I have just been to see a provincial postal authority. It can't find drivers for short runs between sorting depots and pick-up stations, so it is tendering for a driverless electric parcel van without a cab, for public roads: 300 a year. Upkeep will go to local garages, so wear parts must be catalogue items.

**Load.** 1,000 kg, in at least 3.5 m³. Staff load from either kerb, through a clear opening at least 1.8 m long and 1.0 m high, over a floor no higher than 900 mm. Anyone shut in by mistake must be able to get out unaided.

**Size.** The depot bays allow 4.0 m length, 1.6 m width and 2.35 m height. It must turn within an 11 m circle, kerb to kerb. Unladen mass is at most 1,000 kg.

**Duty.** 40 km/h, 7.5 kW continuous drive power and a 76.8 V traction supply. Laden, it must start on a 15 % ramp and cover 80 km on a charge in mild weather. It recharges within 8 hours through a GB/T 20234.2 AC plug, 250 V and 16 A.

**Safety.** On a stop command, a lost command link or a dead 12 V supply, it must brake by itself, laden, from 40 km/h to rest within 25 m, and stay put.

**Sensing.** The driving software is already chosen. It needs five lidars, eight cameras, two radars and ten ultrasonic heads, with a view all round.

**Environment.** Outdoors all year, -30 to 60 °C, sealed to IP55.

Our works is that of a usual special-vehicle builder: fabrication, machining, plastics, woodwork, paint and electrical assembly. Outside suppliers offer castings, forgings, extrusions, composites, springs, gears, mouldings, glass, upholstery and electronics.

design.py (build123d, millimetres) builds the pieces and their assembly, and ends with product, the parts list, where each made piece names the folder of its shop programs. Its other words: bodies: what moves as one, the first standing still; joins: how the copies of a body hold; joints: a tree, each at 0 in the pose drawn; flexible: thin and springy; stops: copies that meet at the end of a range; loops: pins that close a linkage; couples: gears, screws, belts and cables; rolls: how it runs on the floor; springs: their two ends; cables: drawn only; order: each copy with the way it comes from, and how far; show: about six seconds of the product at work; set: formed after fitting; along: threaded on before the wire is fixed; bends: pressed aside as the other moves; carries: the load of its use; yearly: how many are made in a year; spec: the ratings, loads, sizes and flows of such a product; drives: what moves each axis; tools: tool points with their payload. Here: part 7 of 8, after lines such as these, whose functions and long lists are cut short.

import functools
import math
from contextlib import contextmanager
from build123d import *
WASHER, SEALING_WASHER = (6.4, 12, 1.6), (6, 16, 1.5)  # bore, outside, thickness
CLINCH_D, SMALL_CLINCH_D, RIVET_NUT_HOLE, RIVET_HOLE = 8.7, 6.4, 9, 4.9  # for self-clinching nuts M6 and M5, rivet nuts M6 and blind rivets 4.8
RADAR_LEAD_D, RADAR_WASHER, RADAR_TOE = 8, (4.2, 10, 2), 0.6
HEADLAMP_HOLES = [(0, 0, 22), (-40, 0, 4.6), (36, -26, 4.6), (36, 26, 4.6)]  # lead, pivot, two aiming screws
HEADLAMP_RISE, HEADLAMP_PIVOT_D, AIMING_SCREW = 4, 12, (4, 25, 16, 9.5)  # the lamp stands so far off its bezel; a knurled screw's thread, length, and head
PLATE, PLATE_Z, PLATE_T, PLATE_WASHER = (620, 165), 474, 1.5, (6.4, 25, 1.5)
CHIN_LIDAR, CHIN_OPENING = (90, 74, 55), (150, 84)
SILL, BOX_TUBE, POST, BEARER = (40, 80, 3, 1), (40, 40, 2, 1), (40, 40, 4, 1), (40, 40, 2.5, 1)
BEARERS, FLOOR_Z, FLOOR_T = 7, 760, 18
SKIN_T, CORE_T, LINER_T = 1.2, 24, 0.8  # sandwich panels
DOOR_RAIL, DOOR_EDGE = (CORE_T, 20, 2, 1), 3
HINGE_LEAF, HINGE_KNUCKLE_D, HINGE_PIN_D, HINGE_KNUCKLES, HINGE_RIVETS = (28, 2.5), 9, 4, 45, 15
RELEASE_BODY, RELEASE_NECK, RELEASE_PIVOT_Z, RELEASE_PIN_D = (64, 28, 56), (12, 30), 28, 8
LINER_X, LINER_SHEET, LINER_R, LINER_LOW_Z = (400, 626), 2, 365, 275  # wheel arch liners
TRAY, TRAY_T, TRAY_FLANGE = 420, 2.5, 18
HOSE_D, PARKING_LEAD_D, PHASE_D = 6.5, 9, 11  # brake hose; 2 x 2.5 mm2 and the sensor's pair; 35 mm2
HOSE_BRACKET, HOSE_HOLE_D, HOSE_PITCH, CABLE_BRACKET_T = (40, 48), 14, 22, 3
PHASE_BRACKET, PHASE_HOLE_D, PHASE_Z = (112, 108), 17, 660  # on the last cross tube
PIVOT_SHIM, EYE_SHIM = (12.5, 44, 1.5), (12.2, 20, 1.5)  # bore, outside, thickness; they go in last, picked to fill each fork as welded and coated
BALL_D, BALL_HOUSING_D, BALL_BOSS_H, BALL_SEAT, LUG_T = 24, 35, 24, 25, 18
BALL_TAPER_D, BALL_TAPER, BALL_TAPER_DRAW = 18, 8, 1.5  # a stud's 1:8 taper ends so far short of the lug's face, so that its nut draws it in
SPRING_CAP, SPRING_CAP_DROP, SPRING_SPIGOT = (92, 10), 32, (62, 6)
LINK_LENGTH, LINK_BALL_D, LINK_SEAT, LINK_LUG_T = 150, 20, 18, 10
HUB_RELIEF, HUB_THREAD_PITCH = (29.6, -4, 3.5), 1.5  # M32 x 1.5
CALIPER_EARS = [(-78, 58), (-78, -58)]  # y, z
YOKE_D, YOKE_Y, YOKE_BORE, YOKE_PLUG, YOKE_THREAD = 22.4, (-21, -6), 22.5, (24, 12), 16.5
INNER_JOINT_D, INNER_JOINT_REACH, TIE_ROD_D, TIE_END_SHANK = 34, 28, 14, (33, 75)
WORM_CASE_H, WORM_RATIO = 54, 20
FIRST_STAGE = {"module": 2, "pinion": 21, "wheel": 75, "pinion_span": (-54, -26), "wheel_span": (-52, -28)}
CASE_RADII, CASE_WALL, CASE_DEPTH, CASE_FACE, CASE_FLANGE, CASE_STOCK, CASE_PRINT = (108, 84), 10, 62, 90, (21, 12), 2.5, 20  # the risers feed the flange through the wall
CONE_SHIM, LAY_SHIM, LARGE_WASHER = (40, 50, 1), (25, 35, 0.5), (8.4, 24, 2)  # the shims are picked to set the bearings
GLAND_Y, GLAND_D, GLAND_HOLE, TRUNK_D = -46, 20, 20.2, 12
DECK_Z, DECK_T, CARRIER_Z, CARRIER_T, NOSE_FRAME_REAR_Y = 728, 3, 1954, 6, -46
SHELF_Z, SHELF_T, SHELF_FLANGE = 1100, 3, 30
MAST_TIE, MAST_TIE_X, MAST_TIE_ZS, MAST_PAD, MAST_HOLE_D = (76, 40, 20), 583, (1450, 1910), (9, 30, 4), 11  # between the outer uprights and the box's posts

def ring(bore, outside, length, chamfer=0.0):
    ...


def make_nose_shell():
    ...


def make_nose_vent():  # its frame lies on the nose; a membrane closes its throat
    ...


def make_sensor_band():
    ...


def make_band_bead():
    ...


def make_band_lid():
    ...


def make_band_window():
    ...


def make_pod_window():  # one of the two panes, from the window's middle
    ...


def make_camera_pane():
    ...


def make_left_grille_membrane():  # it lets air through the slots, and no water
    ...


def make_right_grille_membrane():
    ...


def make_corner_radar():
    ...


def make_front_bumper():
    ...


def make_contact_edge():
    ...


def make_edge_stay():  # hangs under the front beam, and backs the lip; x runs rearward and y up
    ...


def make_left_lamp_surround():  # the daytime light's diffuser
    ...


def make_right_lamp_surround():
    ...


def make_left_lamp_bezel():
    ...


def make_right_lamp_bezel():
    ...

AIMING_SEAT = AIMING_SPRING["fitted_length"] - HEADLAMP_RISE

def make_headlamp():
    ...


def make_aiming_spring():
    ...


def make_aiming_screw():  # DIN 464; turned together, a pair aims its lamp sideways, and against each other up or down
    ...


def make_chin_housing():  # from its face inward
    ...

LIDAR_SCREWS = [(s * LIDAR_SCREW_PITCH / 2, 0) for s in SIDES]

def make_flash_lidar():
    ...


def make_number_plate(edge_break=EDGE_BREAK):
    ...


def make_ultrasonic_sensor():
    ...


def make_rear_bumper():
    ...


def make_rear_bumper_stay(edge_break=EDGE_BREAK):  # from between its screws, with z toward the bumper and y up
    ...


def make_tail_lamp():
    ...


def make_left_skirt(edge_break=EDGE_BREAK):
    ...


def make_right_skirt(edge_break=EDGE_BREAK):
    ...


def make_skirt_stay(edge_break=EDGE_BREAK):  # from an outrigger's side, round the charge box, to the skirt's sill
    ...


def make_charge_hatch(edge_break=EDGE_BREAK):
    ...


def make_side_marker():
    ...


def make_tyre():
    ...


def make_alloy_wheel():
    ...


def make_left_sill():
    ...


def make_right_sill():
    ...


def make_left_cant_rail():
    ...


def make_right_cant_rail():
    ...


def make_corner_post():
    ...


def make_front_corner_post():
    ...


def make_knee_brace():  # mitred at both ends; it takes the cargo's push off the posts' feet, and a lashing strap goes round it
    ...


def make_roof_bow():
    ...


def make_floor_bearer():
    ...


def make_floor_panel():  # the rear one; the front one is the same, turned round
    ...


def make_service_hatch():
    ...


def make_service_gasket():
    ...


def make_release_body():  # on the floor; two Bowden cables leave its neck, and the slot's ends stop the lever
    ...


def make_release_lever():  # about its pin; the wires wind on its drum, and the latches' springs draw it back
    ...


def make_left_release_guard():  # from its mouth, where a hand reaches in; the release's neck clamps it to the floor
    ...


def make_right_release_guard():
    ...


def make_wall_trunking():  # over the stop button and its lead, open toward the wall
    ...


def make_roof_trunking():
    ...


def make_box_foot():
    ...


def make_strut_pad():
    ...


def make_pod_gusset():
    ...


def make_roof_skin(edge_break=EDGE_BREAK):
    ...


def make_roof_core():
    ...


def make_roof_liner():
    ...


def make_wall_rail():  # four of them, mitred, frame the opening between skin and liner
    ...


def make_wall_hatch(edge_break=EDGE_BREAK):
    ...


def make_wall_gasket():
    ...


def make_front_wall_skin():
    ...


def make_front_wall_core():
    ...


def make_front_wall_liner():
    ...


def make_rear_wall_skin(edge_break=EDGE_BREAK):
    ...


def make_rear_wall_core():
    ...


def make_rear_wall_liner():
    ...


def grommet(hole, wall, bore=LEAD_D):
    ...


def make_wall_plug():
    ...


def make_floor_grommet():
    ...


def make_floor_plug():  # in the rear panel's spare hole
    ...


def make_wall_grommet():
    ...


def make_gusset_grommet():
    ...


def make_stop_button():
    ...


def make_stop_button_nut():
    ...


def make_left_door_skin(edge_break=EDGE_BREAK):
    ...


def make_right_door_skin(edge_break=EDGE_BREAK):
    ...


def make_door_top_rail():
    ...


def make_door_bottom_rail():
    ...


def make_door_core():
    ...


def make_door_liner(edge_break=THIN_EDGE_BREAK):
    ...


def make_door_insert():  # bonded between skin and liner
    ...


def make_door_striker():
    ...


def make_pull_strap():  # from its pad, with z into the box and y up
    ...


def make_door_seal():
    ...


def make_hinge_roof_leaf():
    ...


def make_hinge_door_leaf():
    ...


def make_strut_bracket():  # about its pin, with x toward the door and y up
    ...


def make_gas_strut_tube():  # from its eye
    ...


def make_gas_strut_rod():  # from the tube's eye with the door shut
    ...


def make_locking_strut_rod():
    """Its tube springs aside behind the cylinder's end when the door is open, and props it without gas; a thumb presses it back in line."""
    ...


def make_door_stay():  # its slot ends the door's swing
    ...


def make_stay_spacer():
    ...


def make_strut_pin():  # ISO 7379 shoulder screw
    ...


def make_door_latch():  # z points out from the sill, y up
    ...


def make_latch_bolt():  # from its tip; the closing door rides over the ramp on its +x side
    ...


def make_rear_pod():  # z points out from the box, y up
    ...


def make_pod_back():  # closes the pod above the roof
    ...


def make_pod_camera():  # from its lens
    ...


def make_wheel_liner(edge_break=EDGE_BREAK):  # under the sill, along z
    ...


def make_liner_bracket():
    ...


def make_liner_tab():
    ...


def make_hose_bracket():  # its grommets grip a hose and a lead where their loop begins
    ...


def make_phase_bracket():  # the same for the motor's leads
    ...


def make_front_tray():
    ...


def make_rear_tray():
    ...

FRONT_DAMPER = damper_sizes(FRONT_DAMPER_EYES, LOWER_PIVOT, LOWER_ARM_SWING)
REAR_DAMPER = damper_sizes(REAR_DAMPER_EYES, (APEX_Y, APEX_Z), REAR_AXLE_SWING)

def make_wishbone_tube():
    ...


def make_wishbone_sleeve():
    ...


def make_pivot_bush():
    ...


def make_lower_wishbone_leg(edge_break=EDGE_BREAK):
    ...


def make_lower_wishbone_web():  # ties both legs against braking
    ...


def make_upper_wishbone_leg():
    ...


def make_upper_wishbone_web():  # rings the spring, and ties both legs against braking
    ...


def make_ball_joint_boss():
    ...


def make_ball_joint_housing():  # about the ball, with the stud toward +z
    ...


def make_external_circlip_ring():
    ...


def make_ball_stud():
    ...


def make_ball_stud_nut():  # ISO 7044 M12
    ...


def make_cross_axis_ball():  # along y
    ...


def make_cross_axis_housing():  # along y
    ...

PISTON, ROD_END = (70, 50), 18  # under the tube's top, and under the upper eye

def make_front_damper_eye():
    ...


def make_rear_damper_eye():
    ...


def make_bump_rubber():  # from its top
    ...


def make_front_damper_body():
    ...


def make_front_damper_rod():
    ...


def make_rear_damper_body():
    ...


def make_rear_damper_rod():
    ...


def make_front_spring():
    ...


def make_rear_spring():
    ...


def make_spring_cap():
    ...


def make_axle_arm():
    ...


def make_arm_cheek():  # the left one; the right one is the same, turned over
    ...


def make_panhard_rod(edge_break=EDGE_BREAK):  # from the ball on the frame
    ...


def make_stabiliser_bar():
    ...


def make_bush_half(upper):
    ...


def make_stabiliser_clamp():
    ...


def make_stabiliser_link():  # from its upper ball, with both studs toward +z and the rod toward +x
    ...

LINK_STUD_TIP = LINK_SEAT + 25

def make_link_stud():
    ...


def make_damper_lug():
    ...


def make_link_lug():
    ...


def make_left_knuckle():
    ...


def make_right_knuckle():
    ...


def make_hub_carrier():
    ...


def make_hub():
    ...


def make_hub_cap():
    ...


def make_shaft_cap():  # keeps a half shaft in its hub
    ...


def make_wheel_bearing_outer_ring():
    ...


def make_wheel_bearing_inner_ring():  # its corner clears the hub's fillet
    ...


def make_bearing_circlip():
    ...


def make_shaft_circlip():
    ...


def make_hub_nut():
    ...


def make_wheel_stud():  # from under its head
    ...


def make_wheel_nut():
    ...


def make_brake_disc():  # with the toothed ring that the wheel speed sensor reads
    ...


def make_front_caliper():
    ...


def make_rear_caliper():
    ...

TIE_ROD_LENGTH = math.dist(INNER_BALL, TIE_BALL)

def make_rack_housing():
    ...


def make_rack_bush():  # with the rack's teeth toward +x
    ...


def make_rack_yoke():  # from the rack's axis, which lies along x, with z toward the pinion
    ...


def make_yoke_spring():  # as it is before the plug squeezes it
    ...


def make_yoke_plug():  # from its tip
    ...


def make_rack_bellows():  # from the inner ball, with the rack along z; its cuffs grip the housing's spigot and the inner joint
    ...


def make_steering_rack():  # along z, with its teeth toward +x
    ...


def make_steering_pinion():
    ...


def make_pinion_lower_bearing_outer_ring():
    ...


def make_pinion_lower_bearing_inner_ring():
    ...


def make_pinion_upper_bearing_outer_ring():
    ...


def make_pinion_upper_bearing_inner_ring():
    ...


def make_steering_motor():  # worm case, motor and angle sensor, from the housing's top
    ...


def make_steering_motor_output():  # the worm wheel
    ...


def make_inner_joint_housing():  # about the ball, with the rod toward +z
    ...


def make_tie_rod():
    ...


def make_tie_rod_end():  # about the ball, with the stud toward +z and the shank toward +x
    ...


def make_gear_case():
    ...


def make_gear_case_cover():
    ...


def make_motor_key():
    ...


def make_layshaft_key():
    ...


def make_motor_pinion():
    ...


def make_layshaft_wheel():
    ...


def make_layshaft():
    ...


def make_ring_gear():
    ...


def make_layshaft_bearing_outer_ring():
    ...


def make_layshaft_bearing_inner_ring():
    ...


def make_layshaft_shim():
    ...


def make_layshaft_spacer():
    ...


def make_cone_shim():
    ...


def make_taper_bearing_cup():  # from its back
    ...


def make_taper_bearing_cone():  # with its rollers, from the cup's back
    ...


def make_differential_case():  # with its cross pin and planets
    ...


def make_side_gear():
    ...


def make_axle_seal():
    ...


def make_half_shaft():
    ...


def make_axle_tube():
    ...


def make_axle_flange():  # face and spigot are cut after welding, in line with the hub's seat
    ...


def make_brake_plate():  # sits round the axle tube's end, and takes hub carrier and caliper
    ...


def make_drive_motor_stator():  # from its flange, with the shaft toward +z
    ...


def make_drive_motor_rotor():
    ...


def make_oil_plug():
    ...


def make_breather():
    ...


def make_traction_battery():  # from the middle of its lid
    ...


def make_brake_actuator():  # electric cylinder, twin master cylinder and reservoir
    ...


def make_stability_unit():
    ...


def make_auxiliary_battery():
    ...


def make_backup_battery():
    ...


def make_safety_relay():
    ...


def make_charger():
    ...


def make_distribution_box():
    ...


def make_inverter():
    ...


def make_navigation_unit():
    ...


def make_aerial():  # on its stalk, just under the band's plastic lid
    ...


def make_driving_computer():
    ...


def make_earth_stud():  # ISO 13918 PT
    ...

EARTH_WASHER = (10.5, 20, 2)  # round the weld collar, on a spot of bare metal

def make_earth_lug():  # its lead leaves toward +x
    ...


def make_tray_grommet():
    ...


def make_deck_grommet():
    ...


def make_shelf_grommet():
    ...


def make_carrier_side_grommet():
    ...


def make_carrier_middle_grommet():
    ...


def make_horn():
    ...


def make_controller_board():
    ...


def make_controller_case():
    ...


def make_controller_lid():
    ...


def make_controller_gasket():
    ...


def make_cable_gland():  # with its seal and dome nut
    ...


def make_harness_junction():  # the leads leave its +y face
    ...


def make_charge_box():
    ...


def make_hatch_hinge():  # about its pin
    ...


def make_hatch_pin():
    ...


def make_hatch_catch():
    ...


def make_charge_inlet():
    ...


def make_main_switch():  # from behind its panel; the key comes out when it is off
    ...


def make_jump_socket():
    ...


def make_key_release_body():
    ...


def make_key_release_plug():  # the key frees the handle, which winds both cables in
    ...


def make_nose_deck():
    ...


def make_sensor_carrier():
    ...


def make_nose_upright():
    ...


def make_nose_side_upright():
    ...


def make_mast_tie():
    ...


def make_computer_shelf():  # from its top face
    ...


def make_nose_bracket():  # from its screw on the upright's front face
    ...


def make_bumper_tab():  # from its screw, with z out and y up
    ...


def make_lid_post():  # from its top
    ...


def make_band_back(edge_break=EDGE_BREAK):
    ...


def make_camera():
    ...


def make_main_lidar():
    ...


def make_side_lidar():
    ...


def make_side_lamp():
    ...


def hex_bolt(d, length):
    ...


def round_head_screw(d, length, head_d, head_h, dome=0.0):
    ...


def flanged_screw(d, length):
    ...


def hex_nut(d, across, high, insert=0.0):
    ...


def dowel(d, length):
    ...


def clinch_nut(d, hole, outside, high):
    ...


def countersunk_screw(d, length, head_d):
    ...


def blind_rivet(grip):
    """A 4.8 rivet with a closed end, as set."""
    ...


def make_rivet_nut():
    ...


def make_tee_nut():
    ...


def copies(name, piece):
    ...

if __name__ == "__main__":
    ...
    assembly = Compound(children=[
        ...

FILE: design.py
        *copies("Edge stay", make_edge_stay()),  # Edge stay
        *copies("Skirt stay", make_skirt_stay()),  # Skirt stay
        *copies("Rear bumper stay", make_rear_bumper_stay()),  # Rear bumper stay
        *copies("Front tray", make_front_tray()),  # Front tray
        *copies("Clinch nut", clinch_nut(6, CLINCH_D, 11, 4)),  # Clinch nut
        *copies("Rear tray", make_rear_tray()),  # Rear tray
        *copies("Earth stud", make_earth_stud()),  # Earth stud
        *copies("Tray grommet", make_tray_grommet()),  # Tray grommet
        *copies("Hose bracket", make_hose_bracket()),  # Hose bracket
        *copies("Phase bracket", make_phase_bracket()),  # Phase bracket
        *copies("Hose grommet", grommet(HOSE_HOLE_D, CABLE_BRACKET_T, HOSE_D)),  # Hose grommet
        *copies("Sensor lead grommet", grommet(HOSE_HOLE_D, CABLE_BRACKET_T)),  # Sensor lead grommet
        *copies("Parking lead grommet", grommet(HOSE_HOLE_D, CABLE_BRACKET_T, PARKING_LEAD_D)),  # Parking lead grommet
        *copies("Phase grommet", grommet(PHASE_HOLE_D, CABLE_BRACKET_T, PHASE_D)),  # Phase grommet
        *copies("Rack housing", make_rack_housing()),  # Rack housing
        *copies("Rack bush", make_rack_bush()),  # Rack bush
        *copies("Pinion lower bearing outer ring", make_pinion_lower_bearing_outer_ring()),  # Pinion lower bearing outer ring
        *copies("Pinion lower bearing inner ring", make_pinion_lower_bearing_inner_ring()),  # Pinion lower bearing inner ring
        *copies("Steering rack", make_steering_rack()),  # Steering rack
        *copies("Steering pinion", make_steering_pinion()),  # Steering pinion
        *copies("Pinion upper bearing outer ring", make_pinion_upper_bearing_outer_ring()),  # Pinion upper bearing outer ring
        *copies("Pinion upper bearing inner ring", make_pinion_upper_bearing_inner_ring()),  # Pinion upper bearing inner ring
        *copies("Rack yoke", make_rack_yoke()),  # Rack yoke
        *copies("Yoke spring", make_yoke_spring()),  # Yoke spring
        *copies("Yoke plug", make_yoke_plug()),  # Yoke plug
        *copies("Rack bellows", make_rack_bellows()),  # Rack bellows
        *copies("Inner joint housing", make_inner_joint_housing()),  # Inner joint housing
        *copies("Tie rod", make_tie_rod()),  # Tie rod
        *copies("Tie rod nut", hex_nut(14, 21, 7)),  # Tie rod nut
        *copies("Tie rod end", make_tie_rod_end()),  # Tie rod end
        *copies("Tie rod end stud", make_ball_stud()),  # Tie rod end stud
        *copies("Rack bolt", round_head_screw(8, 75, 13, 8)),  # Rack bolt
        *copies("Small lock nut", hex_nut(8, 13, 6.8, 2.4)),  # Small lock nut
        *copies("Steering motor", make_steering_motor()),  # Steering motor
        *copies("Steering motor output", make_steering_motor_output()),  # Steering motor output
        *copies("Steering screw", round_head_screw(8, 70, 13, 8)),  # Steering screw
        *copies("Wishbone tube", make_wishbone_tube()),  # Wishbone tube
        *copies("Upper wishbone leg", make_upper_wishbone_leg()),  # Upper wishbone leg
        *copies("Upper wishbone web", make_upper_wishbone_web()),  # Upper wishbone web
        *copies("Ball joint boss", make_ball_joint_boss()),  # Ball joint boss
        *copies("Ball joint housing", make_ball_joint_housing()),  # Ball joint housing
        *copies("Ball stud", make_ball_stud()),  # Ball stud
        *copies("Ball joint circlip", make_external_circlip_ring()),  # Ball joint circlip
        *copies("Pivot bush", make_pivot_bush()),  # Pivot bush
        *copies("Wishbone sleeve", make_wishbone_sleeve()),  # Wishbone sleeve
        *copies("Pivot shim", ring(*PIVOT_SHIM)),  # Pivot shim
        *copies("Pivot bolt", hex_bolt(12, 250)),  # Pivot bolt
        *copies("Lock nut", hex_nut(12, 18, 10.8, 3.6)),  # Lock nut
        *copies("Left knuckle", make_left_knuckle()),  # Left knuckle
        *copies("Hub carrier", make_hub_carrier()),  # Hub carrier
        *copies("Wheel bearing outer ring", make_wheel_bearing_outer_ring()),  # Wheel bearing outer ring
        *copies("Wheel bearing inner ring", make_wheel_bearing_inner_ring()),  # Wheel bearing inner ring
        *copies("Bearing circlip", make_bearing_circlip()),  # Bearing circlip
        *copies("Hub", make_hub()),  # Hub
        *copies("Wheel stud", make_wheel_stud()),  # Wheel stud
        *copies("Hub nut", make_hub_nut()),  # Hub nut
        *copies("Chassis bolt", hex_bolt(10, 25)),  # Chassis bolt
        *copies("Brake disc", make_brake_disc()),  # Brake disc
        *copies("Front caliper", make_front_caliper()),  # Front caliper
        *copies("Ball stud nut", make_ball_stud_nut()),  # Ball stud nut
        *copies("Front damper body", make_front_damper_body()),  # Front damper body
        *copies("Front damper rod", make_front_damper_rod()),  # Front damper rod
        *copies("Bump rubber", make_bump_rubber()),  # Bump rubber
        *copies("Front spring", make_front_spring()),  # Front spring
        *copies("Spring cap", make_spring_cap()),  # Spring cap
        *copies("Front damper eye", make_front_damper_eye()),  # Front damper eye
        *copies("Damper bolt", hex_bolt(12, 80)),  # Damper bolt
        *copies("Lower wishbone leg", make_lower_wishbone_leg()),  # Lower wishbone leg
        *copies("Lower wishbone web", make_lower_wishbone_web()),  # Lower wishbone web
        *copies("Right knuckle", make_right_knuckle()),  # Right knuckle
        *copies("Cross-axis housing", make_cross_axis_housing()),  # Cross-axis housing
        *copies("Cross-axis ball", make_cross_axis_ball()),  # Cross-axis ball
        *copies("Panhard rod", make_panhard_rod()),  # Panhard rod
        *copies("Eye shim", ring(*EYE_SHIM)),  # Eye shim
        *copies("Stabiliser bar", make_stabiliser_bar()),  # Stabiliser bar
        *copies("Upper bush half", make_bush_half(upper=True)),  # Upper bush half
        *copies("Lower bush half", make_bush_half(upper=False)),  # Lower bush half
        *copies("Stabiliser clamp", make_stabiliser_clamp()),  # Stabiliser clamp
        *copies("Short bolt", hex_bolt(10, 20)),  # Short bolt
        *copies("Gear case", make_gear_case()),  # Gear case
        *copies("Taper bearing cup", make_taper_bearing_cup()),  # Taper bearing cup
        *copies("Drive motor stator", make_drive_motor_stator()),  # Drive motor stator
        *copies("Drive motor rotor", make_drive_motor_rotor()),  # Drive motor rotor
        *copies("Motor key", make_motor_key()),  # Motor key
        *copies("Motor pinion", make_motor_pinion()),  # Motor pinion
        *copies("Pinion washer", ring(*LARGE_WASHER)),  # Pinion washer
        *copies("Small bolt", hex_bolt(8, 20)),  # Small bolt
        *copies("Layshaft", make_layshaft()),  # Layshaft
        *copies("Layshaft key", make_layshaft_key()),  # Layshaft key
        *copies("Layshaft wheel", make_layshaft_wheel()),  # Layshaft wheel
        *copies("Layshaft spacer", make_layshaft_spacer()),  # Layshaft spacer
        *copies("Layshaft bearing outer ring", make_layshaft_bearing_outer_ring()),  # Layshaft bearing outer ring
        *copies("Layshaft bearing inner ring", make_layshaft_bearing_inner_ring()),  # Layshaft bearing inner ring
        *copies("Differential case", make_differential_case()),  # Differential case
        *copies("Side gear", make_side_gear()),  # Side gear
        *copies("Ring gear", make_ring_gear()),  # Ring gear
        *copies("Cone shim", make_cone_shim()),  # Cone shim
        *copies("Taper bearing cone", make_taper_bearing_cone()),  # Taper bearing cone
        *copies("Layshaft shim", make_layshaft_shim()),  # Layshaft shim
        *copies("Case dowel", dowel(8, 20)),  # Case dowel
        *copies("Gear case cover", make_gear_case_cover()),  # Gear case cover
        *copies("Case bolt", hex_bolt(8, 25)),  # Case bolt
        *copies("Axle seal", make_axle_seal()),  # Axle seal
        *copies("Oil plug", make_oil_plug()),  # Oil plug
        *copies("Breather", make_breather()),  # Breather
        *copies("Axle tube", make_axle_tube()),  # Axle tube
        *copies("Axle arm", make_axle_arm()),  # Axle arm
        *copies("Arm cheek", make_arm_cheek()),  # Arm cheek

        *copies("Link lug", make_link_lug()),  # Link lug
        *copies("Damper lug", make_damper_lug()),  # Damper lug
        *copies("Axle flange", make_axle_flange()),  # Axle flange
        *copies("Brake plate", make_brake_plate()),  # Brake plate
        *copies("Brake plate bolt", hex_bolt(10, 35)),  # Brake plate bolt
        *copies("Rear caliper", make_rear_caliper()),  # Rear caliper
        *copies("Half shaft", make_half_shaft()),  # Half shaft
        *copies("Shaft cap", make_shaft_cap()),  # Shaft cap
        *copies("Shaft circlip", make_shaft_circlip()),  # Shaft circlip
        *copies("Stabiliser link", make_stabiliser_link()),  # Stabiliser link
        *copies("Link stud", make_link_stud()),  # Link stud
        *copies("Link nut", hex_nut(10, 16, 8.4, 3)),  # Link nut
        *copies("Rear damper body", make_rear_damper_body()),  # Rear damper body
        *copies("Rear damper rod", make_rear_damper_rod()),  # Rear damper rod
        *copies("Lower damper ball", make_cross_axis_ball()),  # Lower damper ball
        *copies("Rear spring", make_rear_spring()),  # Rear spring
        *copies("Rear damper eye", make_rear_damper_eye()),  # Rear damper eye
        *copies("Upper damper ball", make_cross_axis_ball()),  # Upper damper ball
        *copies("Earth washer", ring(*EARTH_WASHER)),  # Earth washer
        *copies("Earth lug", make_earth_lug()),  # Earth lug
        *copies("Brake actuator", make_brake_actuator()),  # Brake actuator
        *copies("Stability unit", make_stability_unit()),  # Stability unit
        *copies("Auxiliary battery", make_auxiliary_battery()),  # Auxiliary battery
        *copies("Backup battery", make_backup_battery()),  # Backup battery
        *copies("Safety relay", make_safety_relay()),  # Safety relay
        *copies("Charger", make_charger()),  # Charger
        *copies("Distribution box", make_distribution_box()),  # Distribution box
        *copies("Inverter", make_inverter()),  # Inverter
        *copies("Unit screw", round_head_screw(6, 16, 10, 6)),  # Unit screw
        *copies("Traction battery", make_traction_battery()),  # Traction battery
        *copies("Flash lidar", make_flash_lidar()),  # Flash lidar
        *copies("Sensor screw", round_head_screw(4, 10, 8, 3.1, 1.6)),  # Sensor screw
        *copies("Nose deck", make_nose_deck()),  # Nose deck
        *copies("Bumper tab", make_bumper_tab()),  # Bumper tab
        *copies("Small clinch nut", clinch_nut(5, SMALL_CLINCH_D, 8.7, 2)),  # Small clinch nut
        *copies("Nose upright", make_nose_upright()),  # Nose upright
        *copies("Nose side upright", make_nose_side_upright()),  # Nose side upright
        *copies("Mast tie", make_mast_tie()),  # Mast tie
        *copies("Mast pad", ring(*MAST_PAD)),  # Mast pad
        *copies("Computer shelf", make_computer_shelf()),  # Computer shelf
        *copies("Sensor carrier", make_sensor_carrier()),  # Sensor carrier
        *copies("Lid post", make_lid_post()),  # Lid post
        *copies("Band back", make_band_back()),  # Band back
        *copies("Deck grommet", make_deck_grommet()),  # Deck grommet
        *copies("Shelf grommet", make_shelf_grommet()),  # Shelf grommet
        *copies("Carrier side grommet", make_carrier_side_grommet()),  # Carrier side grommet
        *copies("Carrier middle grommet", make_carrier_middle_grommet()),  # Carrier middle grommet
        *copies("Controller case", make_controller_case()),  # Controller case
        *copies("Controller board", make_controller_board()),  # Controller board
        *copies("Controller screw", round_head_screw(2.9, 9.5, 5.5, 2.4, 1.2)),  # Controller screw
        *copies("Controller lid", make_controller_lid()),  # Controller lid
        *copies("Controller gasket", make_controller_gasket()),  # Controller gasket
        *copies("Cable gland", make_cable_gland()),  # Cable gland
        *copies("Gland nut", hex_nut(GLAND_D, 26, 6)),  # Gland nut
        *copies("Harness junction", make_harness_junction()),  # Harness junction
        *copies("Washer", ring(*WASHER)),  # Washer
        *copies("Navigation unit", make_navigation_unit()),  # Navigation unit
        *copies("Driving computer", make_driving_computer()),  # Driving computer
        *copies("Horn", make_horn()),  # Horn
        *copies("Aerial", make_aerial()),  # Aerial
        *copies("Camera", make_camera()),  # Camera
        *copies("Main lidar", make_main_lidar()),  # Main lidar
        *copies("Side lidar", make_side_lidar()),  # Side lidar
        *copies("Nose shell", make_nose_shell()),  # Nose shell
        *copies("Nose vent", make_nose_vent()),  # Nose vent
        *copies("Nose bracket", make_nose_bracket()),  # Nose bracket
        *copies("Radar washer", ring(*RADAR_WASHER)),  # Radar washer
        *copies("Corner radar", make_corner_radar()),  # Corner radar
        *copies("Radar screw", round_head_screw(4, 16, 8, 3.1, 1.6)),  # Radar screw
        *copies("Radar nut", hex_nut(4, 7, 3.2)),  # Radar nut
        *copies("Nose screw", round_head_screw(6, 10, 10, 6)),  # Nose screw
        *copies("Sensor band", make_sensor_band()),  # Sensor band
        *copies("Band lid", make_band_lid()),  # Band lid
        *copies("Band bead", make_band_bead()),  # Band bead
        *copies("Band window", make_band_window()),  # Band window
        *copies("Pod window", make_pod_window()),  # Pod window
        *copies("Side lamp", make_side_lamp()),  # Side lamp
        *copies("Camera pane", make_camera_pane()),  # Camera pane
        *copies("Left grille membrane", make_left_grille_membrane()),  # Left grille membrane
        *copies("Right grille membrane", make_right_grille_membrane()),  # Right grille membrane
        *copies("Sealing washer", ring(*SEALING_WASHER)),  # Sealing washer
        *copies("Plate screw", round_head_screw(6, 20, 10.5, 3.3, 2.8)),  # Plate screw
        *copies("Left sill", make_left_sill()),  # Left sill
        *copies("Right sill", make_right_sill()),  # Right sill
        *copies("Floor bearer", make_floor_bearer()),  # Floor bearer
        *copies("Corner post", make_corner_post()),  # Corner post
        *copies("Front corner post", make_front_corner_post()),  # Front corner post
        *copies("Knee brace", make_knee_brace()),  # Knee brace
        *copies("Left cant rail", make_left_cant_rail()),  # Left cant rail
        *copies("Right cant rail", make_right_cant_rail()),  # Right cant rail
        *copies("Roof bow", make_roof_bow()),  # Roof bow
        *copies("Box foot", make_box_foot()),  # Box foot
        *copies("Strut pad", make_strut_pad()),  # Strut pad
        *copies("Pod gusset", make_pod_gusset()),  # Pod gusset
        *copies("Gusset grommet", make_gusset_grommet()),  # Gusset grommet
        *copies("Rear pod", make_rear_pod()),  # Rear pod
        *copies("Pod camera", make_pod_camera()),  # Pod camera
        *copies("Tapping screw", round_head_screw(4.2, 13, 8, 3.5, 1.6)),  # Tapping screw
        *copies("Roof skin", make_roof_skin()),  # Roof skin
        *copies("Roof core", make_roof_core()),  # Roof core
        *copies("Roof liner", make_roof_liner()),  # Roof liner
        *copies("Roof trunking", make_roof_trunking()),  # Roof trunking
        *copies("Pod back", make_pod_back()),  # Pod back
        *copies("Front wall skin", make_front_wall_skin()),  # Front wall skin
        *copies("Front wall core", make_front_wall_core()),  # Front wall core
        *copies("Front wall liner", make_front_wall_liner()),  # Front wall liner
        *copies("Wall grommet", make_wall_grommet()),  # Wall grommet
        *copies("Wall plug", make_wall_plug()),  # Wall plug
        *copies("Wall rail", make_wall_rail()),  # Wall rail
        *copies("Wall gasket", make_wall_gasket()),  # Wall gasket
        *copies("Wall hatch", make_wall_hatch()),  # Wall hatch
        *copies("Wall screw", flanged_screw(6, 20)),  # Wall screw
        *copies("Body bolt", hex_bolt(12, 40)),  # Body bolt
        *copies("Mast washer", ring(*LARGE_WASHER)),  # Mast washer
        *copies("Mast screw", round_head_screw(8, 70, 13, 8)),  # Mast screw
        *copies("Floor panel", make_floor_panel()),  # Floor panel
        *copies("Tee nut", make_tee_nut()),  # Tee nut
        *copies("Service gasket", make_service_gasket()),  # Service gasket
        *copies("Service hatch", make_service_hatch()),  # Service hatch
        *copies("Hatch screw", countersunk_screw(6, 20, 13.4)),  # Hatch screw
        *copies("Left release guard", make_left_release_guard()),  # Left release guard
        *copies("Right release guard", make_right_release_guard()),  # Right release guard
        *copies("Release body", make_release_body()),  # Release body
        *copies("Release lever", make_release_lever()),  # Release lever
        *copies("Release nut", hex_nut(RELEASE_NECK[0], 18, 6)),  # Release nut
        *copies("Floor grommet", make_floor_grommet()),  # Floor grommet
        *copies("Floor plug", make_floor_plug()),  # Floor plug
        *copies("Door seal", make_door_seal()),  # Door seal
        *copies("Left door skin", make_left_door_skin()),  # Left door skin
        *copies("Door top rail", make_door_top_rail()),  # Door top rail
        *copies("Door bottom rail", make_door_bottom_rail()),  # Door bottom rail
        *copies("Door core", make_door_core()),  # Door core
        *copies("Door striker", make_door_striker()),  # Door striker
        *copies("Door insert", make_door_insert()),  # Door insert
        *copies("Door liner", make_door_liner()),  # Door liner
        *copies("Pull strap", make_pull_strap()),  # Pull strap
        *copies("Strut bracket", make_strut_bracket()),  # Strut bracket
        *copies("Bracket screw", round_head_screw(6, 60, 10, 6)),  # Bracket screw
        *copies("Hinge roof leaf", make_hinge_roof_leaf()),  # Hinge roof leaf
        *copies("Hinge door leaf", make_hinge_door_leaf()),  # Hinge door leaf
        *copies("Short rivet", blind_rivet(HINGE_LEAF[1] + DOOR_RAIL[2])),  # Short rivet
        *copies("Long rivet", blind_rivet(HINGE_LEAF[1] + SKIN_T + BOX_TUBE[2])),  # Long rivet
        *copies("Gas strut tube", make_gas_strut_tube()),  # Gas strut tube
        *copies("Gas strut rod", make_gas_strut_rod()),  # Gas strut rod
        *copies("Locking strut tube", make_gas_strut_tube()),  # Locking strut tube
        *copies("Locking strut rod", make_locking_strut_rod()),  # Locking strut rod
        *copies("Stay spacer", make_stay_spacer()),  # Stay spacer
        *copies("Door stay", make_door_stay()),  # Door stay
        *copies("Strut pin", make_strut_pin()),  # Strut pin
        *copies("Rivet nut", make_rivet_nut()),  # Rivet nut
        *copies("Door latch", make_door_latch()),  # Door latch
        *copies("Latch bolt", make_latch_bolt()),  # Latch bolt
        *copies("Latch screw", countersunk_screw(6, 20, 13.4)),  # Latch screw
        *copies("Right door skin", make_right_door_skin()),  # Right door skin
        *copies("Rear wall skin", make_rear_wall_skin()),  # Rear wall skin
        *copies("Rear wall core", make_rear_wall_core()),  # Rear wall core
        *copies("Rear wall liner", make_rear_wall_liner()),  # Rear wall liner
        *copies("Stop button", make_stop_button()),  # Stop button
        *copies("Stop button nut", make_stop_button_nut()),  # Stop button nut
        *copies("Wall trunking", make_wall_trunking()),  # Wall trunking
        *copies("Wheel liner", make_wheel_liner()),  # Wheel liner
        *copies("Liner rivet", blind_rivet(LINER_SHEET + SILL[2])),  # Liner rivet
        *copies("Liner bracket", make_liner_bracket()),  # Liner bracket
        *copies("Liner tab", make_liner_tab()),  # Liner tab
        *copies("Left skirt", make_left_skirt()),  # Left skirt
        *copies("Side marker", make_side_marker()),  # Side marker
        *copies("Ultrasonic sensor", make_ultrasonic_sensor()),  # Ultrasonic sensor
        *copies("Charge box", make_charge_box()),  # Charge box
        *copies("Charge inlet", make_charge_inlet()),  # Charge inlet
        *copies("Jump socket", make_jump_socket()),  # Jump socket
        *copies("Main switch", make_main_switch()),  # Main switch
        *copies("Key release body", make_key_release_body()),  # Key release body
        *copies("Key release plug", make_key_release_plug()),  # Key release plug
        *copies("Panel nut", make_stop_button_nut()),  # Panel nut
        *copies("Hatch catch", make_hatch_catch()),  # Hatch catch
        *copies("Charge hatch", make_charge_hatch()),  # Charge hatch
        *copies("Hatch hinge", make_hatch_hinge()),  # Hatch hinge
        *copies("Hatch pin", make_hatch_pin()),  # Hatch pin
        *copies("Cover screw", flanged_screw(6, 12)),  # Cover screw
        *copies("Right skirt", make_right_skirt()),  # Right skirt
        *copies("Front bumper", make_front_bumper()),  # Front bumper
        *copies("Left lamp bezel", make_left_lamp_bezel()),  # Left lamp bezel
        *copies("Headlamp", make_headlamp()),  # Headlamp
        *copies("Aiming spring", make_aiming_spring()),  # Aiming spring
        *copies("Aiming screw", make_aiming_screw()),  # Aiming screw
        *copies("Lamp washer", ring(*RADAR_WASHER)),  # Lamp washer
        *copies("Left lamp surround", make_left_lamp_surround()),  # Left lamp surround
        *copies("Right lamp bezel", make_right_lamp_bezel()),  # Right lamp bezel
        *copies("Right lamp surround", make_right_lamp_surround()),  # Right lamp surround
        *copies("Chin housing", make_chin_housing()),  # Chin housing
        *copies("Contact edge", make_contact_edge()),  # Contact edge
        *copies("Bumper screw", round_head_screw(5, 12, 9.5, 2.75, 2.3)),  # Bumper screw
        *copies("Number plate", make_number_plate()),  # Number plate
        *copies("Plate washer", ring(*PLATE_WASHER)),  # Plate washer
        *copies("Rear bumper", make_rear_bumper()),  # Rear bumper
        *copies("Tail lamp", make_tail_lamp()),  # Tail lamp
        *copies("Alloy wheel", make_alloy_wheel()),  # Alloy wheel
        *copies("Tyre", make_tyre()),  # Tyre
        *copies("Wheel nut", make_wheel_nut()),  # Wheel nut
        *copies("Hub cap", make_hub_cap()),  # Hub cap
    ])


def made(material, finish, *names):
    return {name: {"folder": name.lower().replace(" ", "_"), "material": material, "finish": finish} for name in names}


def bought(what, material, finish, grams, *threads):
    return {"bought": what, "material": material, "finish": finish, "grams": grams, **({"threads": list(threads)} if threads else {})}


def thread(male, d, pitch, span, at=(0, 0)):
    return {"male": male, "d": d, "pitch": pitch, "from": [*at, span[0]], "to": [*at, span[1]]}


def rod_thread(sizes):
    return thread(True, 12, 1.25, (sizes[0] - SPRING_CAP_DROP - 6, sizes[0] - ROD_END))


WHITE, BLACK, BRIGHT, CAST_ALUMINIUM = "white paint", "black paint", "zinc steel", "aluminium A380"
BALL_STUD_THREAD = thread(True, 12, 1.75, (BALL_SEAT + LUG_T - BALL_TAPER_DRAW, BALL_SEAT + LUG_T + 17))
PANEL_THREAD = thread(True, 22, 1.5, (0, -14))
CALIPER_THREADS = [thread(False, 10, 1.5, (0, 16), ear) for ear in CALIPER_EARS]
BALL_JOINT, TIE_ROD, TIE_ROD_END = "suspension ball joint, 24 ball, 18 stud with 1:8 taper and M12, sealed", "inner tie rod with sealed axial ball joint, M14x1.5", "tie rod end, 24 ball, 18 stud with 1:8 taper and M12, M14x1.5"
FRONT_SHOCK, REAR_SHOCK = "gas shock absorber with spring seat and rubber eye, 410 between eyes", "gas shock absorber with spring seat and ball eye, 380 between eyes"
BALL_EYE, CROSS_JOINT = "shock absorber eye with sealed ball, 12 pin, M12x1.25", "sealed cross-axis ball joint 12 x 36 x 41"
STABILISER_LINK, RELEASE = "stabiliser link with two sealed ball joints, M10 studs, 150 apart", "luminous release lever 6 to 1 for two Bowden cables, stroke 19, neck M12x1"
KEY_RELEASE, RING_NUT = "locking T-handle with a drum for two Bowden cables, 22 hole", "ring nut M22x1.5 for panel buttons"
ROLLER_BEARING, ROTOR_END = "cylindrical roller bearing NJ205, 25 x 52 x 15", CASE_FACE + FIRST_STAGE["pinion_span"][1]
EYE_THREAD = thread(False, 12, 1.25, (-SPRING_CAP_DROP, 1 - ROD_END))
STEERING_MOTOR = f"brushless worm gear motor 12 V 500 W, {WORM_RATIO}:1, with driver and two-channel angle sensor, sealed to IP67"
DRIVE_MOTOR = "permanent-magnet motor 76.8 V 7.5 kW, 15 kW and 110 N m peak, with resolver and winding sensor, sealed to IP67"
DIFFERENTIAL, TAPER = "open bevel differential gearbox, 1200 N m, with hexagon side gears", "taper roller bearing 30208, 40 x 80 x 19.75"
HUB_BEARING, ROAD_WHEEL = "sealed double-row wheel bearing 35 x 68 x 37", "alloy wheel 14 x 5J ET35 4x100 with tyre 155/80 R14 C, load index 88, mounted and balanced"
BATTERY = "lithium iron phosphate battery pack 76.8 V 240 Ah with protection board, thermistors, heating films 2 kW fed by the charger below 10 C, 10 mm foam lining, fuse 300 A and service plug, sealed to IP67"
GAS_STRUT = "gas spring 10/22 with eyes for 10 pins, stroke 215, length 870, 800 N, damped to 0.1 m/s over its stroke"
LOCKING_STRUT = f"{GAS_STRUT}, with a locking tube that bears 3 kN"
DOOR_LATCH, DOOR_HINGE = "slam latch in a steel case, holds 4 kN, with gear motor 12 V 6 W, throw 16, door switch and two cable releases", "continuous hinge 56 x 2.5 with knuckles of 60, 2700 long"
STOP_BUTTON = "emergency stop button 22 mm, 40 mm head, twist release, 2 NC"

product = {
    "name": "Cabless electric delivery van",
    "yearly": 300,
    "pieces": {
        **made("structural steel S355", BLACK, "Frame rail", "Cross tube", "Bumper beam", "Outrigger", "Damper tower", "Pack bearer", "Bulkhead", "Skirt plate", "Body pad", "Wishbone tube",
               "Upper wishbone leg", "Lower wishbone leg", "Lower wishbone web", "Ball joint boss", "Shear web", "Apex hanger", "Axle tube", "Axle arm", "Arm cheek", "Damper lug", "Link lug",
               "Axle flange", "Brake plate", "Panhard rod", "Upper wishbone web"),
        **made("mild steel S235", BLACK, "Bumper boss", "Damper bracket", "Panhard bracket", "Stabiliser pad", "Lidar plate", "Nose stand", "Front tray", "Rear tray",
               "Edge stay", "Skirt stay", "Rear bumper stay", "Hose bracket", "Phase bracket"),
        **made("structural steel S355", BRIGHT, "Wishbone sleeve", "Door stay", "Shaft cap"),
        **made("phosphor bronze", "bronze", "Rack bush", "Rack yoke"),
        **made("alloy steel 42CrMo4", BLACK, "Stabiliser bar"),
        **made("steel C45", BRIGHT, "Hub carrier"),
        **made("alloy steel 42CrMo4", "blackened steel", "Hub", "Half shaft"),
        **made("steel C45", "ground steel", "Steering rack"),
        **made("case-hardening steel 16MnCr5", "ground steel", "Steering pinion", "Motor pinion", "Layshaft", "Layshaft wheel", "Ring gear"),
        **made("ductile iron", BLACK, "Left knuckle", "Right knuckle"),
        **made("aluminium A356", "aluminium", "Gear case", "Gear case cover"),
        **made("spring steel", "#b8281e paint", "Front spring", "Rear spring"),
        **made("stainless steel 304", "stainless steel", "Aiming spring"),
        **made("aluminium 6061-T6", "aluminium", "Rack housing", "Spring cap", "Hub cap", "Lid post", "Box foot", "Strut pad", "Strut bracket", "Door insert",
               "Floor bearer", "Corner post", "Roof bow", "Left cant rail", "Right cant rail", "Front corner post", "Knee brace", "Mast tie"),
        **made("aluminium 6063-T6", "aluminium", "Nose upright", "Nose side upright"),
        **made("aluminium 6063-T6", WHITE, "Door top rail", "Door bottom rail", "Wall rail"),
        **made("aluminium 5052-H32", "aluminium", "Computer shelf", "Sensor carrier", "Bumper tab", "Nose bracket", "Pod gusset", "Controller lid",
               "Roof liner", "Wall hatch", "Front wall liner", "Rear wall liner", "Door liner"),
        **made("aluminium 5052-H32", WHITE, "Roof skin", "Front wall skin", "Rear wall skin", "Left door skin", "Right door skin", "Left skirt", "Right skirt"),
        **made("aluminium 5052-H32", BLACK, "Nose deck", "Wheel liner", "Band back", "Liner bracket", "Liner tab"),
        **made("aluminium 5052-H32", "#2fb57f paint", "Number plate"),
        **made("steel DC01", WHITE, "Charge hatch", "Hatch hinge"),
        **made("stainless steel 304", "stainless steel", "Hatch pin"),
        **made("foam", "#d9d2a8 plastic", "Roof core", "Front wall core", "Rear wall core", "Door core"),  # rigid PVC foam, 150 kg/m3
        **made("plywood", "plywood", "Floor panel", "Service hatch"),
        **made("aluminium 6061-T6", BLACK, "Door striker", "Left sill", "Right sill"),
        **made("aluminium 6061-T6", "#c8f0a0 paint", "Left release guard", "Right release guard"),  # luminous
        **made("ASA", WHITE, "Nose shell", "Front bumper", "Rear bumper"),
        **made("ASA", "black plastic", "Sensor band", "Band lid", "Pod back"),
        **made("acrylic", "#1b1426 plastic", "Band window", "Pod window"),
        **made("acrylic", "clear", "Camera pane"),
        **made("ASA", "black plastic", "Left lamp bezel", "Right lamp bezel", "Rear pod"),
        **made("acrylic", "white plastic", "Left lamp surround", "Right lamp surround"),
        **made("PA12", WHITE, "Chin housing"),
        **made("PC-ABS V0", "black plastic", "Charge box", "Controller case"),
        **made("FR4", "green plastic", "Controller board"),
        "Yoke spring": {**bought("disc spring DIN 2093 B, 20 x 10.2 x 0.8, 748 N", "spring steel", "blackened steel", 1.46), "flexible": True},
        "Yoke plug": bought("hexagon socket screw plug M24x1.5 x 12, with thread lock", "steel C45", BRIGHT, 36, thread(True, YOKE_PLUG[0], 1.5, (0, YOKE_PLUG[1]))),
        "Pinion lower bearing outer ring": {"bought": "BEARING 6003"},
        "Pinion lower bearing inner ring": {"bought": "BEARING 6003"},
        "Pinion upper bearing outer ring": {"bought": "BEARING 6204"},
        "Pinion upper bearing inner ring": {"bought": "BEARING 6204"},
        "Layshaft bearing outer ring": bought(ROLLER_BEARING, "bearing steel 100Cr6", "ground steel", 95),
        "Layshaft bearing inner ring": bought(ROLLER_BEARING, "bearing steel 100Cr6", "ground steel", 45),
        "Layshaft shim": bought("shim ring 25 x 35 x 0.5, steel, DIN 988", "spring steel", "steel", 1.8),
        "Layshaft spacer": bought("support ring 30 x 42 x 2.5, steel, DIN 988", "spring steel", "steel", 13),
        "Cone shim": bought("shim ring 40 x 50 x 1, steel, DIN 988", "spring steel", "steel", 5.5),
        "Pinion washer": bought("large washer M8, 8.4 x 24 x 2, ISO 7093", "mild steel S235", BRIGHT, 6.2),
        "Rack bellows": bought("steering rack bellows 42 to 34, stroke 130, with both clamps", "TPE", "black rubber", 60),
        "Steering motor": bought(STEERING_MOTOR, CAST_ALUMINIUM, "aluminium", 4600),
        "Steering motor output": bought(STEERING_MOTOR, "steel C45", "steel", 650),
        "Inner joint housing": bought(TIE_ROD, "steel C45", "blackened steel", 190, thread(True, 14, 1.5, (-INNER_JOINT_REACH, -INNER_JOINT_REACH - 16))),
        "Tie rod": bought(TIE_ROD, "steel C45", "blackened steel", 300, thread(True, 14, 1.5, (TIE_ROD_LENGTH - 90, TIE_ROD_LENGTH - 36))),
        "Tie rod end": bought(TIE_ROD_END, "steel C45", BLACK, 230, {"male": False, "d": 14, "pitch": 1.5, "from": [TIE_END_SHANK[1], 0, 0], "to": [TIE_END_SHANK[0], 0, 0]}),
        "Tie rod end stud": bought(TIE_ROD_END, "alloy steel 42CrMo4", "steel", 105, BALL_STUD_THREAD),
        "Ball joint housing": bought(BALL_JOINT, "steel C45", BRIGHT, 200),
        "Ball stud": bought(BALL_JOINT, "alloy steel 42CrMo4", "steel", 105, BALL_STUD_THREAD),
        "Ball stud nut": bought("all-metal self-locking flange nut M12, class 10, ISO 7044", "alloy steel 42CrMo4", BRIGHT, 24, thread(False, 12, 1.75, (0, 14))),
        "Ball joint circlip": bought("shaft circlip DIN 471 35 x 1.5, groove 33 x 1.6", "spring steel", "blackened steel", 4.066),
        "Pivot bush": bought("flanged polyurethane suspension bush 24 x 34 x 64", "TPU", "#d8b020 plastic", 38),
        "Pivot shim": bought("shim washer 12.5 x 44 x 1.5, from a set of 0.5 to 2.5", "stainless steel 304", "stainless steel", 16),
        "Eye shim": bought("shim washer 12.2 x 20 x 1.5, from a set of 0.2 to 3", "stainless steel 304", "stainless steel", 2.3),
        "Cross-axis housing": bought(CROSS_JOINT, "steel C45", BRIGHT, 65),
        "Cross-axis ball": bought(CROSS_JOINT, "bearing steel 100Cr6", "chrome", 60),
        "Upper bush half": bought("flat half of a rubber stabiliser bush for a 26 bar, 40 x 44", "rubber NR", "black rubber", 32),
        "Lower bush half": bought("round half of a rubber stabiliser bush for a 26 bar, 40 x 44", "rubber NR", "black rubber", 23),
        "Stabiliser clamp": bought("stabiliser bush clamp 40 x 44, holes 80 apart", "mild steel S235", BRIGHT, 210),
        "Stabiliser link": bought(STABILISER_LINK, "steel C45", BLACK, 190),
        "Link stud": bought(STABILISER_LINK, "alloy steel 42CrMo4", "steel", 55, thread(True, 10, 1.5, (LINK_SEAT + 6, LINK_STUD_TIP))),
        "Wheel bearing outer ring": bought(HUB_BEARING, "bearing steel 100Cr6", "ground steel", 360),
        "Wheel bearing inner ring": bought(HUB_BEARING, "bearing steel 100Cr6", "ground steel", 170),
        "Bearing circlip": bought("bore circlip DIN 472 68 x 2.5, groove 71 x 2.65", "spring steel", "blackened steel", 18),
        "Shaft circlip": bought("bore circlip DIN 472 40 x 1.75, groove 42.5 x 1.85", "spring steel", "blackened steel", 4.7),
        "Wheel stud": bought("knurled wheel stud M12x1.5 x 48, 10.9", "bolt steel 23MnB4", BRIGHT, 48, thread(True, 12, 1.5, (12, 48))),
        "Wheel nut": bought("closed wheel nut M12x1.5, 19 across flats", "steel C45", "chrome", 45, thread(False, 12, 1.5, (0, 21))),
        "Hub nut": bought("self-locking slotted nut M32x1.5", "steel C45", BRIGHT, 60, thread(False, 32, HUB_THREAD_PITCH, (0, 11))),
        "Brake disc": bought("solid brake disc 240 x 11, 4x100, with 48-tooth sensor ring", "cast iron", "dark grey paint", 4000),
        "Front caliper": bought("floating brake caliper, 38 piston, with pads and wheel speed sensor", "ductile iron", "dark grey paint", 2900, *CALIPER_THREADS),
        "Rear caliper": bought("floating brake caliper, 38 piston, with pads, wheel speed sensor and 12 V parking motor", "ductile iron", "dark grey paint", 3500, *CALIPER_THREADS),
        "Front damper body": bought(FRONT_SHOCK, "mild steel S235", BLACK, 1400),
        "Front damper rod": bought(FRONT_SHOCK, "steel C45", "chrome", 330, rod_thread(FRONT_DAMPER)),
        "Front damper eye": bought("shock absorber eye with rubber bush, 12 pin, M12x1.25", "mild steel S235", BLACK, 240, EYE_THREAD),
        "Rear damper body": bought(REAR_SHOCK, "mild steel S235", BLACK, 1400),
        "Rear damper rod": bought(REAR_SHOCK, "steel C45", "chrome", 300, rod_thread(REAR_DAMPER)),
        "Lower damper ball": bought(REAR_SHOCK, "bearing steel 100Cr6", "chrome", 60),
        "Rear damper eye": bought(BALL_EYE, "steel C45", BLACK, 120, EYE_THREAD),
        "Upper damper ball": bought(BALL_EYE, "bearing steel 100Cr6", "chrome", 60),
        "Bump rubber": bought("solid polyurethane bump stop 42 x 56 for a 14 rod, 90 Shore A, 7 kN at 22 of squeeze", "TPU", "#d8c890 plastic", 60),
        "Drive motor stator": bought(DRIVE_MOTOR, CAST_ALUMINIUM, "aluminium", 15000),
        "Drive motor rotor": bought(DRIVE_MOTOR, "steel C45", "steel", 8000, thread(False, 8, 1.25, (ROTOR_END - 0.5, ROTOR_END - 20))),
        "Motor key": bought("parallel key DIN6885 A 6 x 6 x 25, steel C45", "steel C45", "steel", 7),
        "Layshaft key": bought("parallel key DIN6885 A 8 x 7 x 25, steel C45", "steel C45", "steel", 10),
        "Differential case": bought(DIFFERENTIAL, "ductile iron", "steel", 2900),
        "Side gear": bought(DIFFERENTIAL, "case-hardening steel 16MnCr5", "steel", 550),
        "Taper bearing cup": bought(TAPER, "bearing steel 100Cr6", "ground steel", 139),
        "Taper bearing cone": bought(TAPER, "bearing steel 100Cr6", "ground steel", 281),
        "Axle seal": bought("rotary shaft seal 32 x 47 x 7, type A, nbr", "rubber NBR", "black rubber", 11),
        "Oil plug": bought("magnetic oil plug M16x1.5 with sealing ring", "steel C45", BRIGHT, 35, thread(True, 16, 1.5, (0, -CASE_WALL))),
        "Breather": bought("gearbox breather M10x1", "brass C360", "brass", 20, thread(True, 10, 1, (0, -CASE_WALL))),
        "Alloy wheel": {**bought(ROAD_WHEEL, "aluminium A356", "aluminium", 6600), "inside": BLACK},
        "Tyre": bought(ROAD_WHEEL, "rubber NR", "black rubber", 7000),
        "Traction battery": bought(BATTERY, "aluminium 5052-H32", BLACK, 152000),
        "Brake actuator": bought("electro-hydraulic brake actuator 12 V 300 W, 10 MPa, twin master cylinder, with stop loop input, sealed to IP67", CAST_ALUMINIUM, "aluminium", 4800),
        "Stability unit": bought("four-channel stability unit 12 V 250 W with parking brake driver, stop loop input and two supplies, sealed to IP67", CAST_ALUMINIUM, "aluminium", 2100),
        "Auxiliary battery": bought("sealed lead battery 12 V 36 Ah with fuse block, one fuse for each lead, and terminals for an isolator", "PP", "black plastic", 10500),
        "Backup battery": bought("sealed lead battery 12 V 9 Ah with charging diode, two fuses and terminals for an isolator", "PP", "black plastic", 2800),
        "Safety relay": bought("two-channel safety relay 12 V 3 W with 8k2 edge input, watchdog input and three normally open outputs, sealed to IP67", "PA6", "#e0c020 plastic", 350),
        "Harness junction": bought("potted harness splice box, 20 outlets", "PBT-GF30", "black plastic", 220),
        "Controller gasket": bought("die-cut closed-cell EPDM foam gasket 152 x 134 x 2", "foam", "black rubber", 2),
        "Cable gland": bought("cable gland M20 x 1.5, cable 7 to 13 mm, nylon, IP68", "PA6", "black plastic", 13, thread(True, GLAND_D, 1.5, (0, -9))),
        "Gland nut": bought("lock nut M20 x 1.5 for cable glands, nylon", "PA6", "black plastic", 2, thread(False, GLAND_D, 1.5, (0, 6))),
        "Charger": bought("on-board charger 3.3 kW with converter 76.8 V to 13.8 V 1.5 kW, sealed to IP67", CAST_ALUMINIUM, "aluminium", 5500),
        "Distribution box": bought("power distribution box 76.8 V with contactor 300 A, precharge and fuses, sealed to IP67", CAST_ALUMINIUM, "aluminium", 3000),
        "Inverter": bought("motor inverter 76.8 V 350 A peak, CAN, sealed to IP67", CAST_ALUMINIUM, "aluminium", 4300),
        "Driving computer": bought("driving computer 275 TOPS, 12 V 110 W, sealed to IP65, with two guarded fans on its fins", "aluminium 6063-T6", "dark grey paint", 3800),
        "Navigation unit": bought("satellite and inertial navigation unit with 5G radio and two aerial sockets, 12 V 8 W", "aluminium 6063-T6", BLACK, 350),
        "Aerial": bought("satellite and 5G aerial, 90 across, powered over coax, on a 90 stalk with M8 stud", "ASA", "black plastic", 210, thread(True, 8, 1.25, (0, -20))),
        "Horn": bought("disc horn 12 V 3 A", "mild steel S235", BLACK, 220, thread(True, 8, 1.25, (0, -16))),
        "Camera": bought("automotive camera 3 MP, powered over coax, 2 W, on its foot", CAST_ALUMINIUM, BLACK, 90),
        "Pod camera": bought("automotive fisheye camera, powered over coax, 2 W", CAST_ALUMINIUM, BLACK, 30),
        "Main lidar": bought("solid-state lidar 150 m, 12 V 15 W", CAST_ALUMINIUM, BLACK, 900),
        "Side lidar": bought("solid-state lidar 50 m, 12 V 9 W", CAST_ALUMINIUM, BLACK, 420),
        "Flash lidar": bought("flash lidar 30 m, 12 V 9 W", CAST_ALUMINIUM, "black plastic", 380, *[thread(False, 4, 0.7, (-CHIN_LIDAR[2], 9 - CHIN_LIDAR[2]), p) for p in LIDAR_SCREWS]),
        "Corner radar": bought("77 GHz corner radar 12 V 4 W", "PBT-GF30", "dark grey plastic", 150),
        "Ultrasonic sensor": bought("ultrasonic parking sensor 12 V on a LIN bus, 20 hole", "PBT-GF30", WHITE, 14),
        "Contact edge": bought("safety contact edge 26 x 15 with 8k2 end resistor", "rubber EPDM", "black rubber", 520),
        "Band bead": bought("self-adhesive trim strip 10 x 2", "rubber EPDM", "black rubber", 45),
        "Headlamp": bought("LED headlamp 12 V 25 W with daytime and turn light, switched over CAN", "PC", "chrome", 650,
                           *[thread(False, 4, 0.7, (AIMING_SEAT, AIMING_SEAT + 14), hole[:2]) for hole in HEADLAMP_HOLES[2:]]),
        "Aiming screw": bought("knurled thumb screw DIN 464 M4x25, stainless, with nylon patch", "stainless steel 304", "stainless steel", 10, thread(True, 4, 0.7, (0, -AIMING_SCREW[1]))),
        "Lamp washer": bought("rubber washer 4.2 x 10 x 2", "rubber EPDM", "black rubber", 0.2),
        "Tail lamp": bought("LED tail, stop and turn lamp 12 V 6 W, switched over CAN", "PC", "#b01818 plastic", 300),
        "Side marker": bought("LED side marker lamp 12 V 1 W", "PC", "white plastic", 35),
        "Side lamp": bought("LED status lamp 12 V 1 W, 26 hole", "PC", "dark grey plastic", 10),
        "Stop button": bought(STOP_BUTTON, "PA6", "#c81e1e plastic", 50, PANEL_THREAD),
        **{name: bought(RING_NUT, "PA6", "black plastic", 3, thread(False, 22, 1.5, (0, 6))) for name in ("Stop button nut", "Panel nut")},
        "Jump socket": bought("two-pole panel socket 12 V 40 A, 22 hole, sealed to IP67", "PA6", "#b8281e plastic", 30, PANEL_THREAD),
        "Main switch": bought("two-pole battery isolator switch 12 V 150 A with removable key, 22 hole, sealed to IP67", "PA6-GF30", "#b8281e plastic", 190, thread(True, 22, 1.5, (0, 14))),
        "Key release body": bought(KEY_RELEASE, "zinc", "chrome", 50, PANEL_THREAD),
        "Key release plug": bought(KEY_RELEASE, "zinc", "chrome", 130),
        "Charge inlet": bought("AC vehicle inlet GB/T 20234.2, 250 V 16 A", "PA6-GF30 V0", "black plastic", 300),
        "Hatch catch": bought("push-to-open magnetic catch 40 x 18, 3 kg, trips at 2", "ABS", "black plastic", 20),
        "Wall grommet": bought("rubber grommet, 20 hole, 26 wall, 4 lead", "rubber EPDM", "black rubber", 11),
        "Wall plug": bought("rubber blanking grommet, 20 hole, 26 wall", "rubber EPDM", "black rubber", 12),
        "Floor grommet": bought("rubber grommet, 13 hole, 18 wall, 4 lead", "rubber EPDM", "black rubber", 3),
        "Floor plug": bought("rubber blanking grommet, 13 hole, 18 wall", "rubber EPDM", "black rubber", 4),

        **{name: bought(f"rubber edge grommet strip for {t:g} sheet, cut to length", "rubber EPDM", "black rubber", grams)
           for name, t, grams in (("Tray grommet", TRAY_T, 6), ("Deck grommet", DECK_T, 26), ("Shelf grommet", SHELF_T, 9), ("Carrier side grommet", CARRIER_T, 14), ("Carrier middle grommet", CARRIER_T, 31))},
        "Wall trunking": bought("cable trunking 60 x 60 with end cap", "PVC", "white plastic", 240),
        "Roof trunking": bought("self-adhesive cable trunking 16 x 16", "PVC", "white plastic", 310),
        "Service gasket": bought("self-adhesive foam sealing tape 9 x 3", "foam", "black rubber", 8),
        "Wall gasket": bought("self-adhesive foam sealing tape 9 x 2", "foam", "black rubber", 5),
        "Release lever": bought(RELEASE, "PA6-GF30", "#c8f0a0 plastic", 70),
        "Release nut": {"bought": "ISO4035 M12x1", "finish": BRIGHT},
        "Release body": bought(RELEASE, "aluminium A380", BLACK, 190, thread(True, 12, 1, (4 - FLOOR_T, -RELEASE_NECK[1]))),
        "Pull strap": {**bought("webbing pull strap 25 x 290 on a bonding pad", "PA6", "black plastic", 25), "flexible": True},
        "Nose vent": bought("slot vent 72 x 8 with waterproof membrane", "TPE", "#d8d8d8 plastic", 3),
        **{f"{side} grille membrane": {**bought("self-adhesive waterproof vent membrane on polyester cloth, 95 wide, cut to length", "PET", "black plastic", 12), "flexible": True} for side in ("Left", "Right")},
        "Mast pad": bought("rubber washer 9 x 30 x 4, 80 Shore A", "rubber EPDM", "black rubber", 3),
        "Mast washer": bought("large washer M8, 8.4 x 24 x 2, ISO 7093", "mild steel S235", BRIGHT, 6.2),
        "Plate washer": bought("mudguard washer 6.4 x 25 x 1.5", "mild steel S235", BRIGHT, 5.4),
        "Earth stud": bought("weld stud M8 x 16, ISO 13918 PT, steel 4.8, copper plated", "mild steel S235", "copper", 5.27, thread(True, 8, 1.25, (2, 16))),
        "Earth lug": bought("tinned crimp cable lug M8, 16 mm2", "copper", "tin", 7),
        "Radar washer": bought("rubber washer 4.2 x 10 x 2", "rubber EPDM", "black rubber", 0.2),
        "Gusset grommet": bought("rubber grommet, 10 hole, 3 wall, 4 lead", "rubber EPDM", "black rubber", 1),
        "Hose grommet": bought("split rubber grommet, 14 hole, 3 wall, grips 6 to 6.5", "rubber EPDM", "black rubber", 1.5),
        "Sensor lead grommet": bought("split rubber grommet, 14 hole, 3 wall, grips 4", "rubber EPDM", "black rubber", 1.6),
        "Parking lead grommet": bought("split rubber grommet, 14 hole, 3 wall, grips 9", "rubber EPDM", "black rubber", 1.2),
        "Phase grommet": bought("split rubber grommet, 17 hole, 3 wall, grips 11", "rubber EPDM", "black rubber", 1.8),
        "Sealing washer": bought("sealing washer 6 x 16 x 1.5", "rubber EPDM", "black rubber", 0.3),
        "Door seal": bought("hollow sponge rubber door seal 12 x 11, vulcanised frame", "rubber EPDM", "black rubber", 420),
        "Hinge roof leaf": bought(DOOR_HINGE, "stainless steel 304", WHITE, 2050),
        "Hinge door leaf": bought(DOOR_HINGE, "stainless steel 304", WHITE, 1750),
        "Gas strut tube": bought(GAS_STRUT, "mild steel S235", BLACK, 400),
        "Gas strut rod": bought(GAS_STRUT, "steel C45", "chrome", 300),
        "Locking strut tube": bought(LOCKING_STRUT, "mild steel S235", BLACK, 400),
        "Locking strut rod": bought(LOCKING_STRUT, "steel C45", "chrome", 640),
        "Strut pin": bought("socket shoulder bolt 10 x 25, M8, with thread lock", "alloy steel 42CrMo4", BRIGHT, 29, thread(True, 8, 1.25, (0, -13))),
        "Stay spacer": bought("nylon spacer 10.2 x 18 x 11.5", "PA6", "black plastic", 2),
        "Door latch": bought(DOOR_LATCH, "mild steel S235", BLACK, 820),
        "Latch bolt": bought(DOOR_LATCH, "stainless steel 304", "stainless steel", 20),
        "Short rivet": {**bought("blind rivet 4.8 x 9.5 with closed end, aluminium, grip 3.5 to 5", "aluminium 5052-H32", "aluminium", 1), "set": True},
        **{name: {**bought("blind rivet 4.8 x 10 with closed end, aluminium, grip 4 to 6", "aluminium 5052-H32", "aluminium", 1.1), "set": True} for name in ("Long rivet", "Liner rivet")},
        "Rivet nut": bought("blind rivet nut M6, flat head, sheet 0.5-3, steel", "mild steel S235", BRIGHT, 4.28, thread(False, 6, 1, (-7.5, -14))),
        "Tee nut": bought("tee nut M6 x 9, four prongs, steel", "mild steel S235", BRIGHT, 3.8, thread(False, 6, 1, (-7.7, 1.3))),
        "Clinch nut": {"bought": "CLINCH M6"},
        "Small clinch nut": {"bought": "CLINCH M5"},
        "Pivot bolt": {"bought": "ISO4017 M12x250", "finish": BRIGHT},
        "Damper bolt": {"bought": "ISO4017 M12x80", "finish": BRIGHT},
        "Body bolt": {"bought": "ISO4017 M12x40", "finish": BRIGHT},
        "Chassis bolt": {"bought": "ISO4017 M10x25 with thread lock", "finish": BRIGHT},
        "Brake plate bolt": {"bought": "ISO4017 M10x35 with thread lock", "finish": BRIGHT},
        "Short bolt": {"bought": "ISO4017 M10x20 with thread lock", "finish": BRIGHT},
        "Case bolt": {"bought": "ISO4017 M8x25 with thread lock", "finish": BRIGHT},
        "Small bolt": {"bought": "ISO4017 M8x20 with thread lock", "finish": BRIGHT},
        "Washer": {"bought": "ISO7089 M6", "finish": BRIGHT},
        "Earth washer": {"bought": "ISO7089 M10", "finish": BRIGHT},
        "Lock nut": {"bought": "ISO7040 M12", "finish": BRIGHT},
        "Link nut": {"bought": "ISO7040 M10", "finish": BRIGHT},
        "Small lock nut": {"bought": "ISO7040 M8", "finish": BRIGHT},
        "Radar nut": {"bought": "ISO4032 M4", "finish": BRIGHT},
        "Tie rod nut": {"bought": "ISO4035 M14x1.5", "finish": BRIGHT},
        "Rack bolt": {"bought": "ISO4762 M8x75", "finish": BRIGHT},
        "Steering screw": {"bought": "ISO4762 M8x70 with thread lock", "finish": BRIGHT},
        "Bracket screw": {"bought": "ISO4762 M6x60 with thread lock", "finish": BRIGHT},
        "Nose screw": {"bought": "ISO4762 M6x10 with thread lock", "finish": BRIGHT},
        "Unit screw": {"bought": "ISO4762 M6x16 with nylon patch", "finish": BRIGHT},
        "Hatch screw": {"bought": "ISO10642 M6x20", "finish": BRIGHT},
        "Latch screw": {"bought": "ISO10642 M6x20 with thread lock", "finish": BLACK},
        "Mast screw": {"bought": "ISO4762 M8x70 with thread lock", "finish": BRIGHT},
        "Plate screw": {"bought": "ISO7380 M6x20 with nylon patch", "finish": BRIGHT},
        "Cover screw": bought("flanged button head screw ISO 7380-2 M6x12, with nylon patch", "bolt steel 23MnB4", WHITE, 4.3, thread(True, 6, 1, (0, -12))),
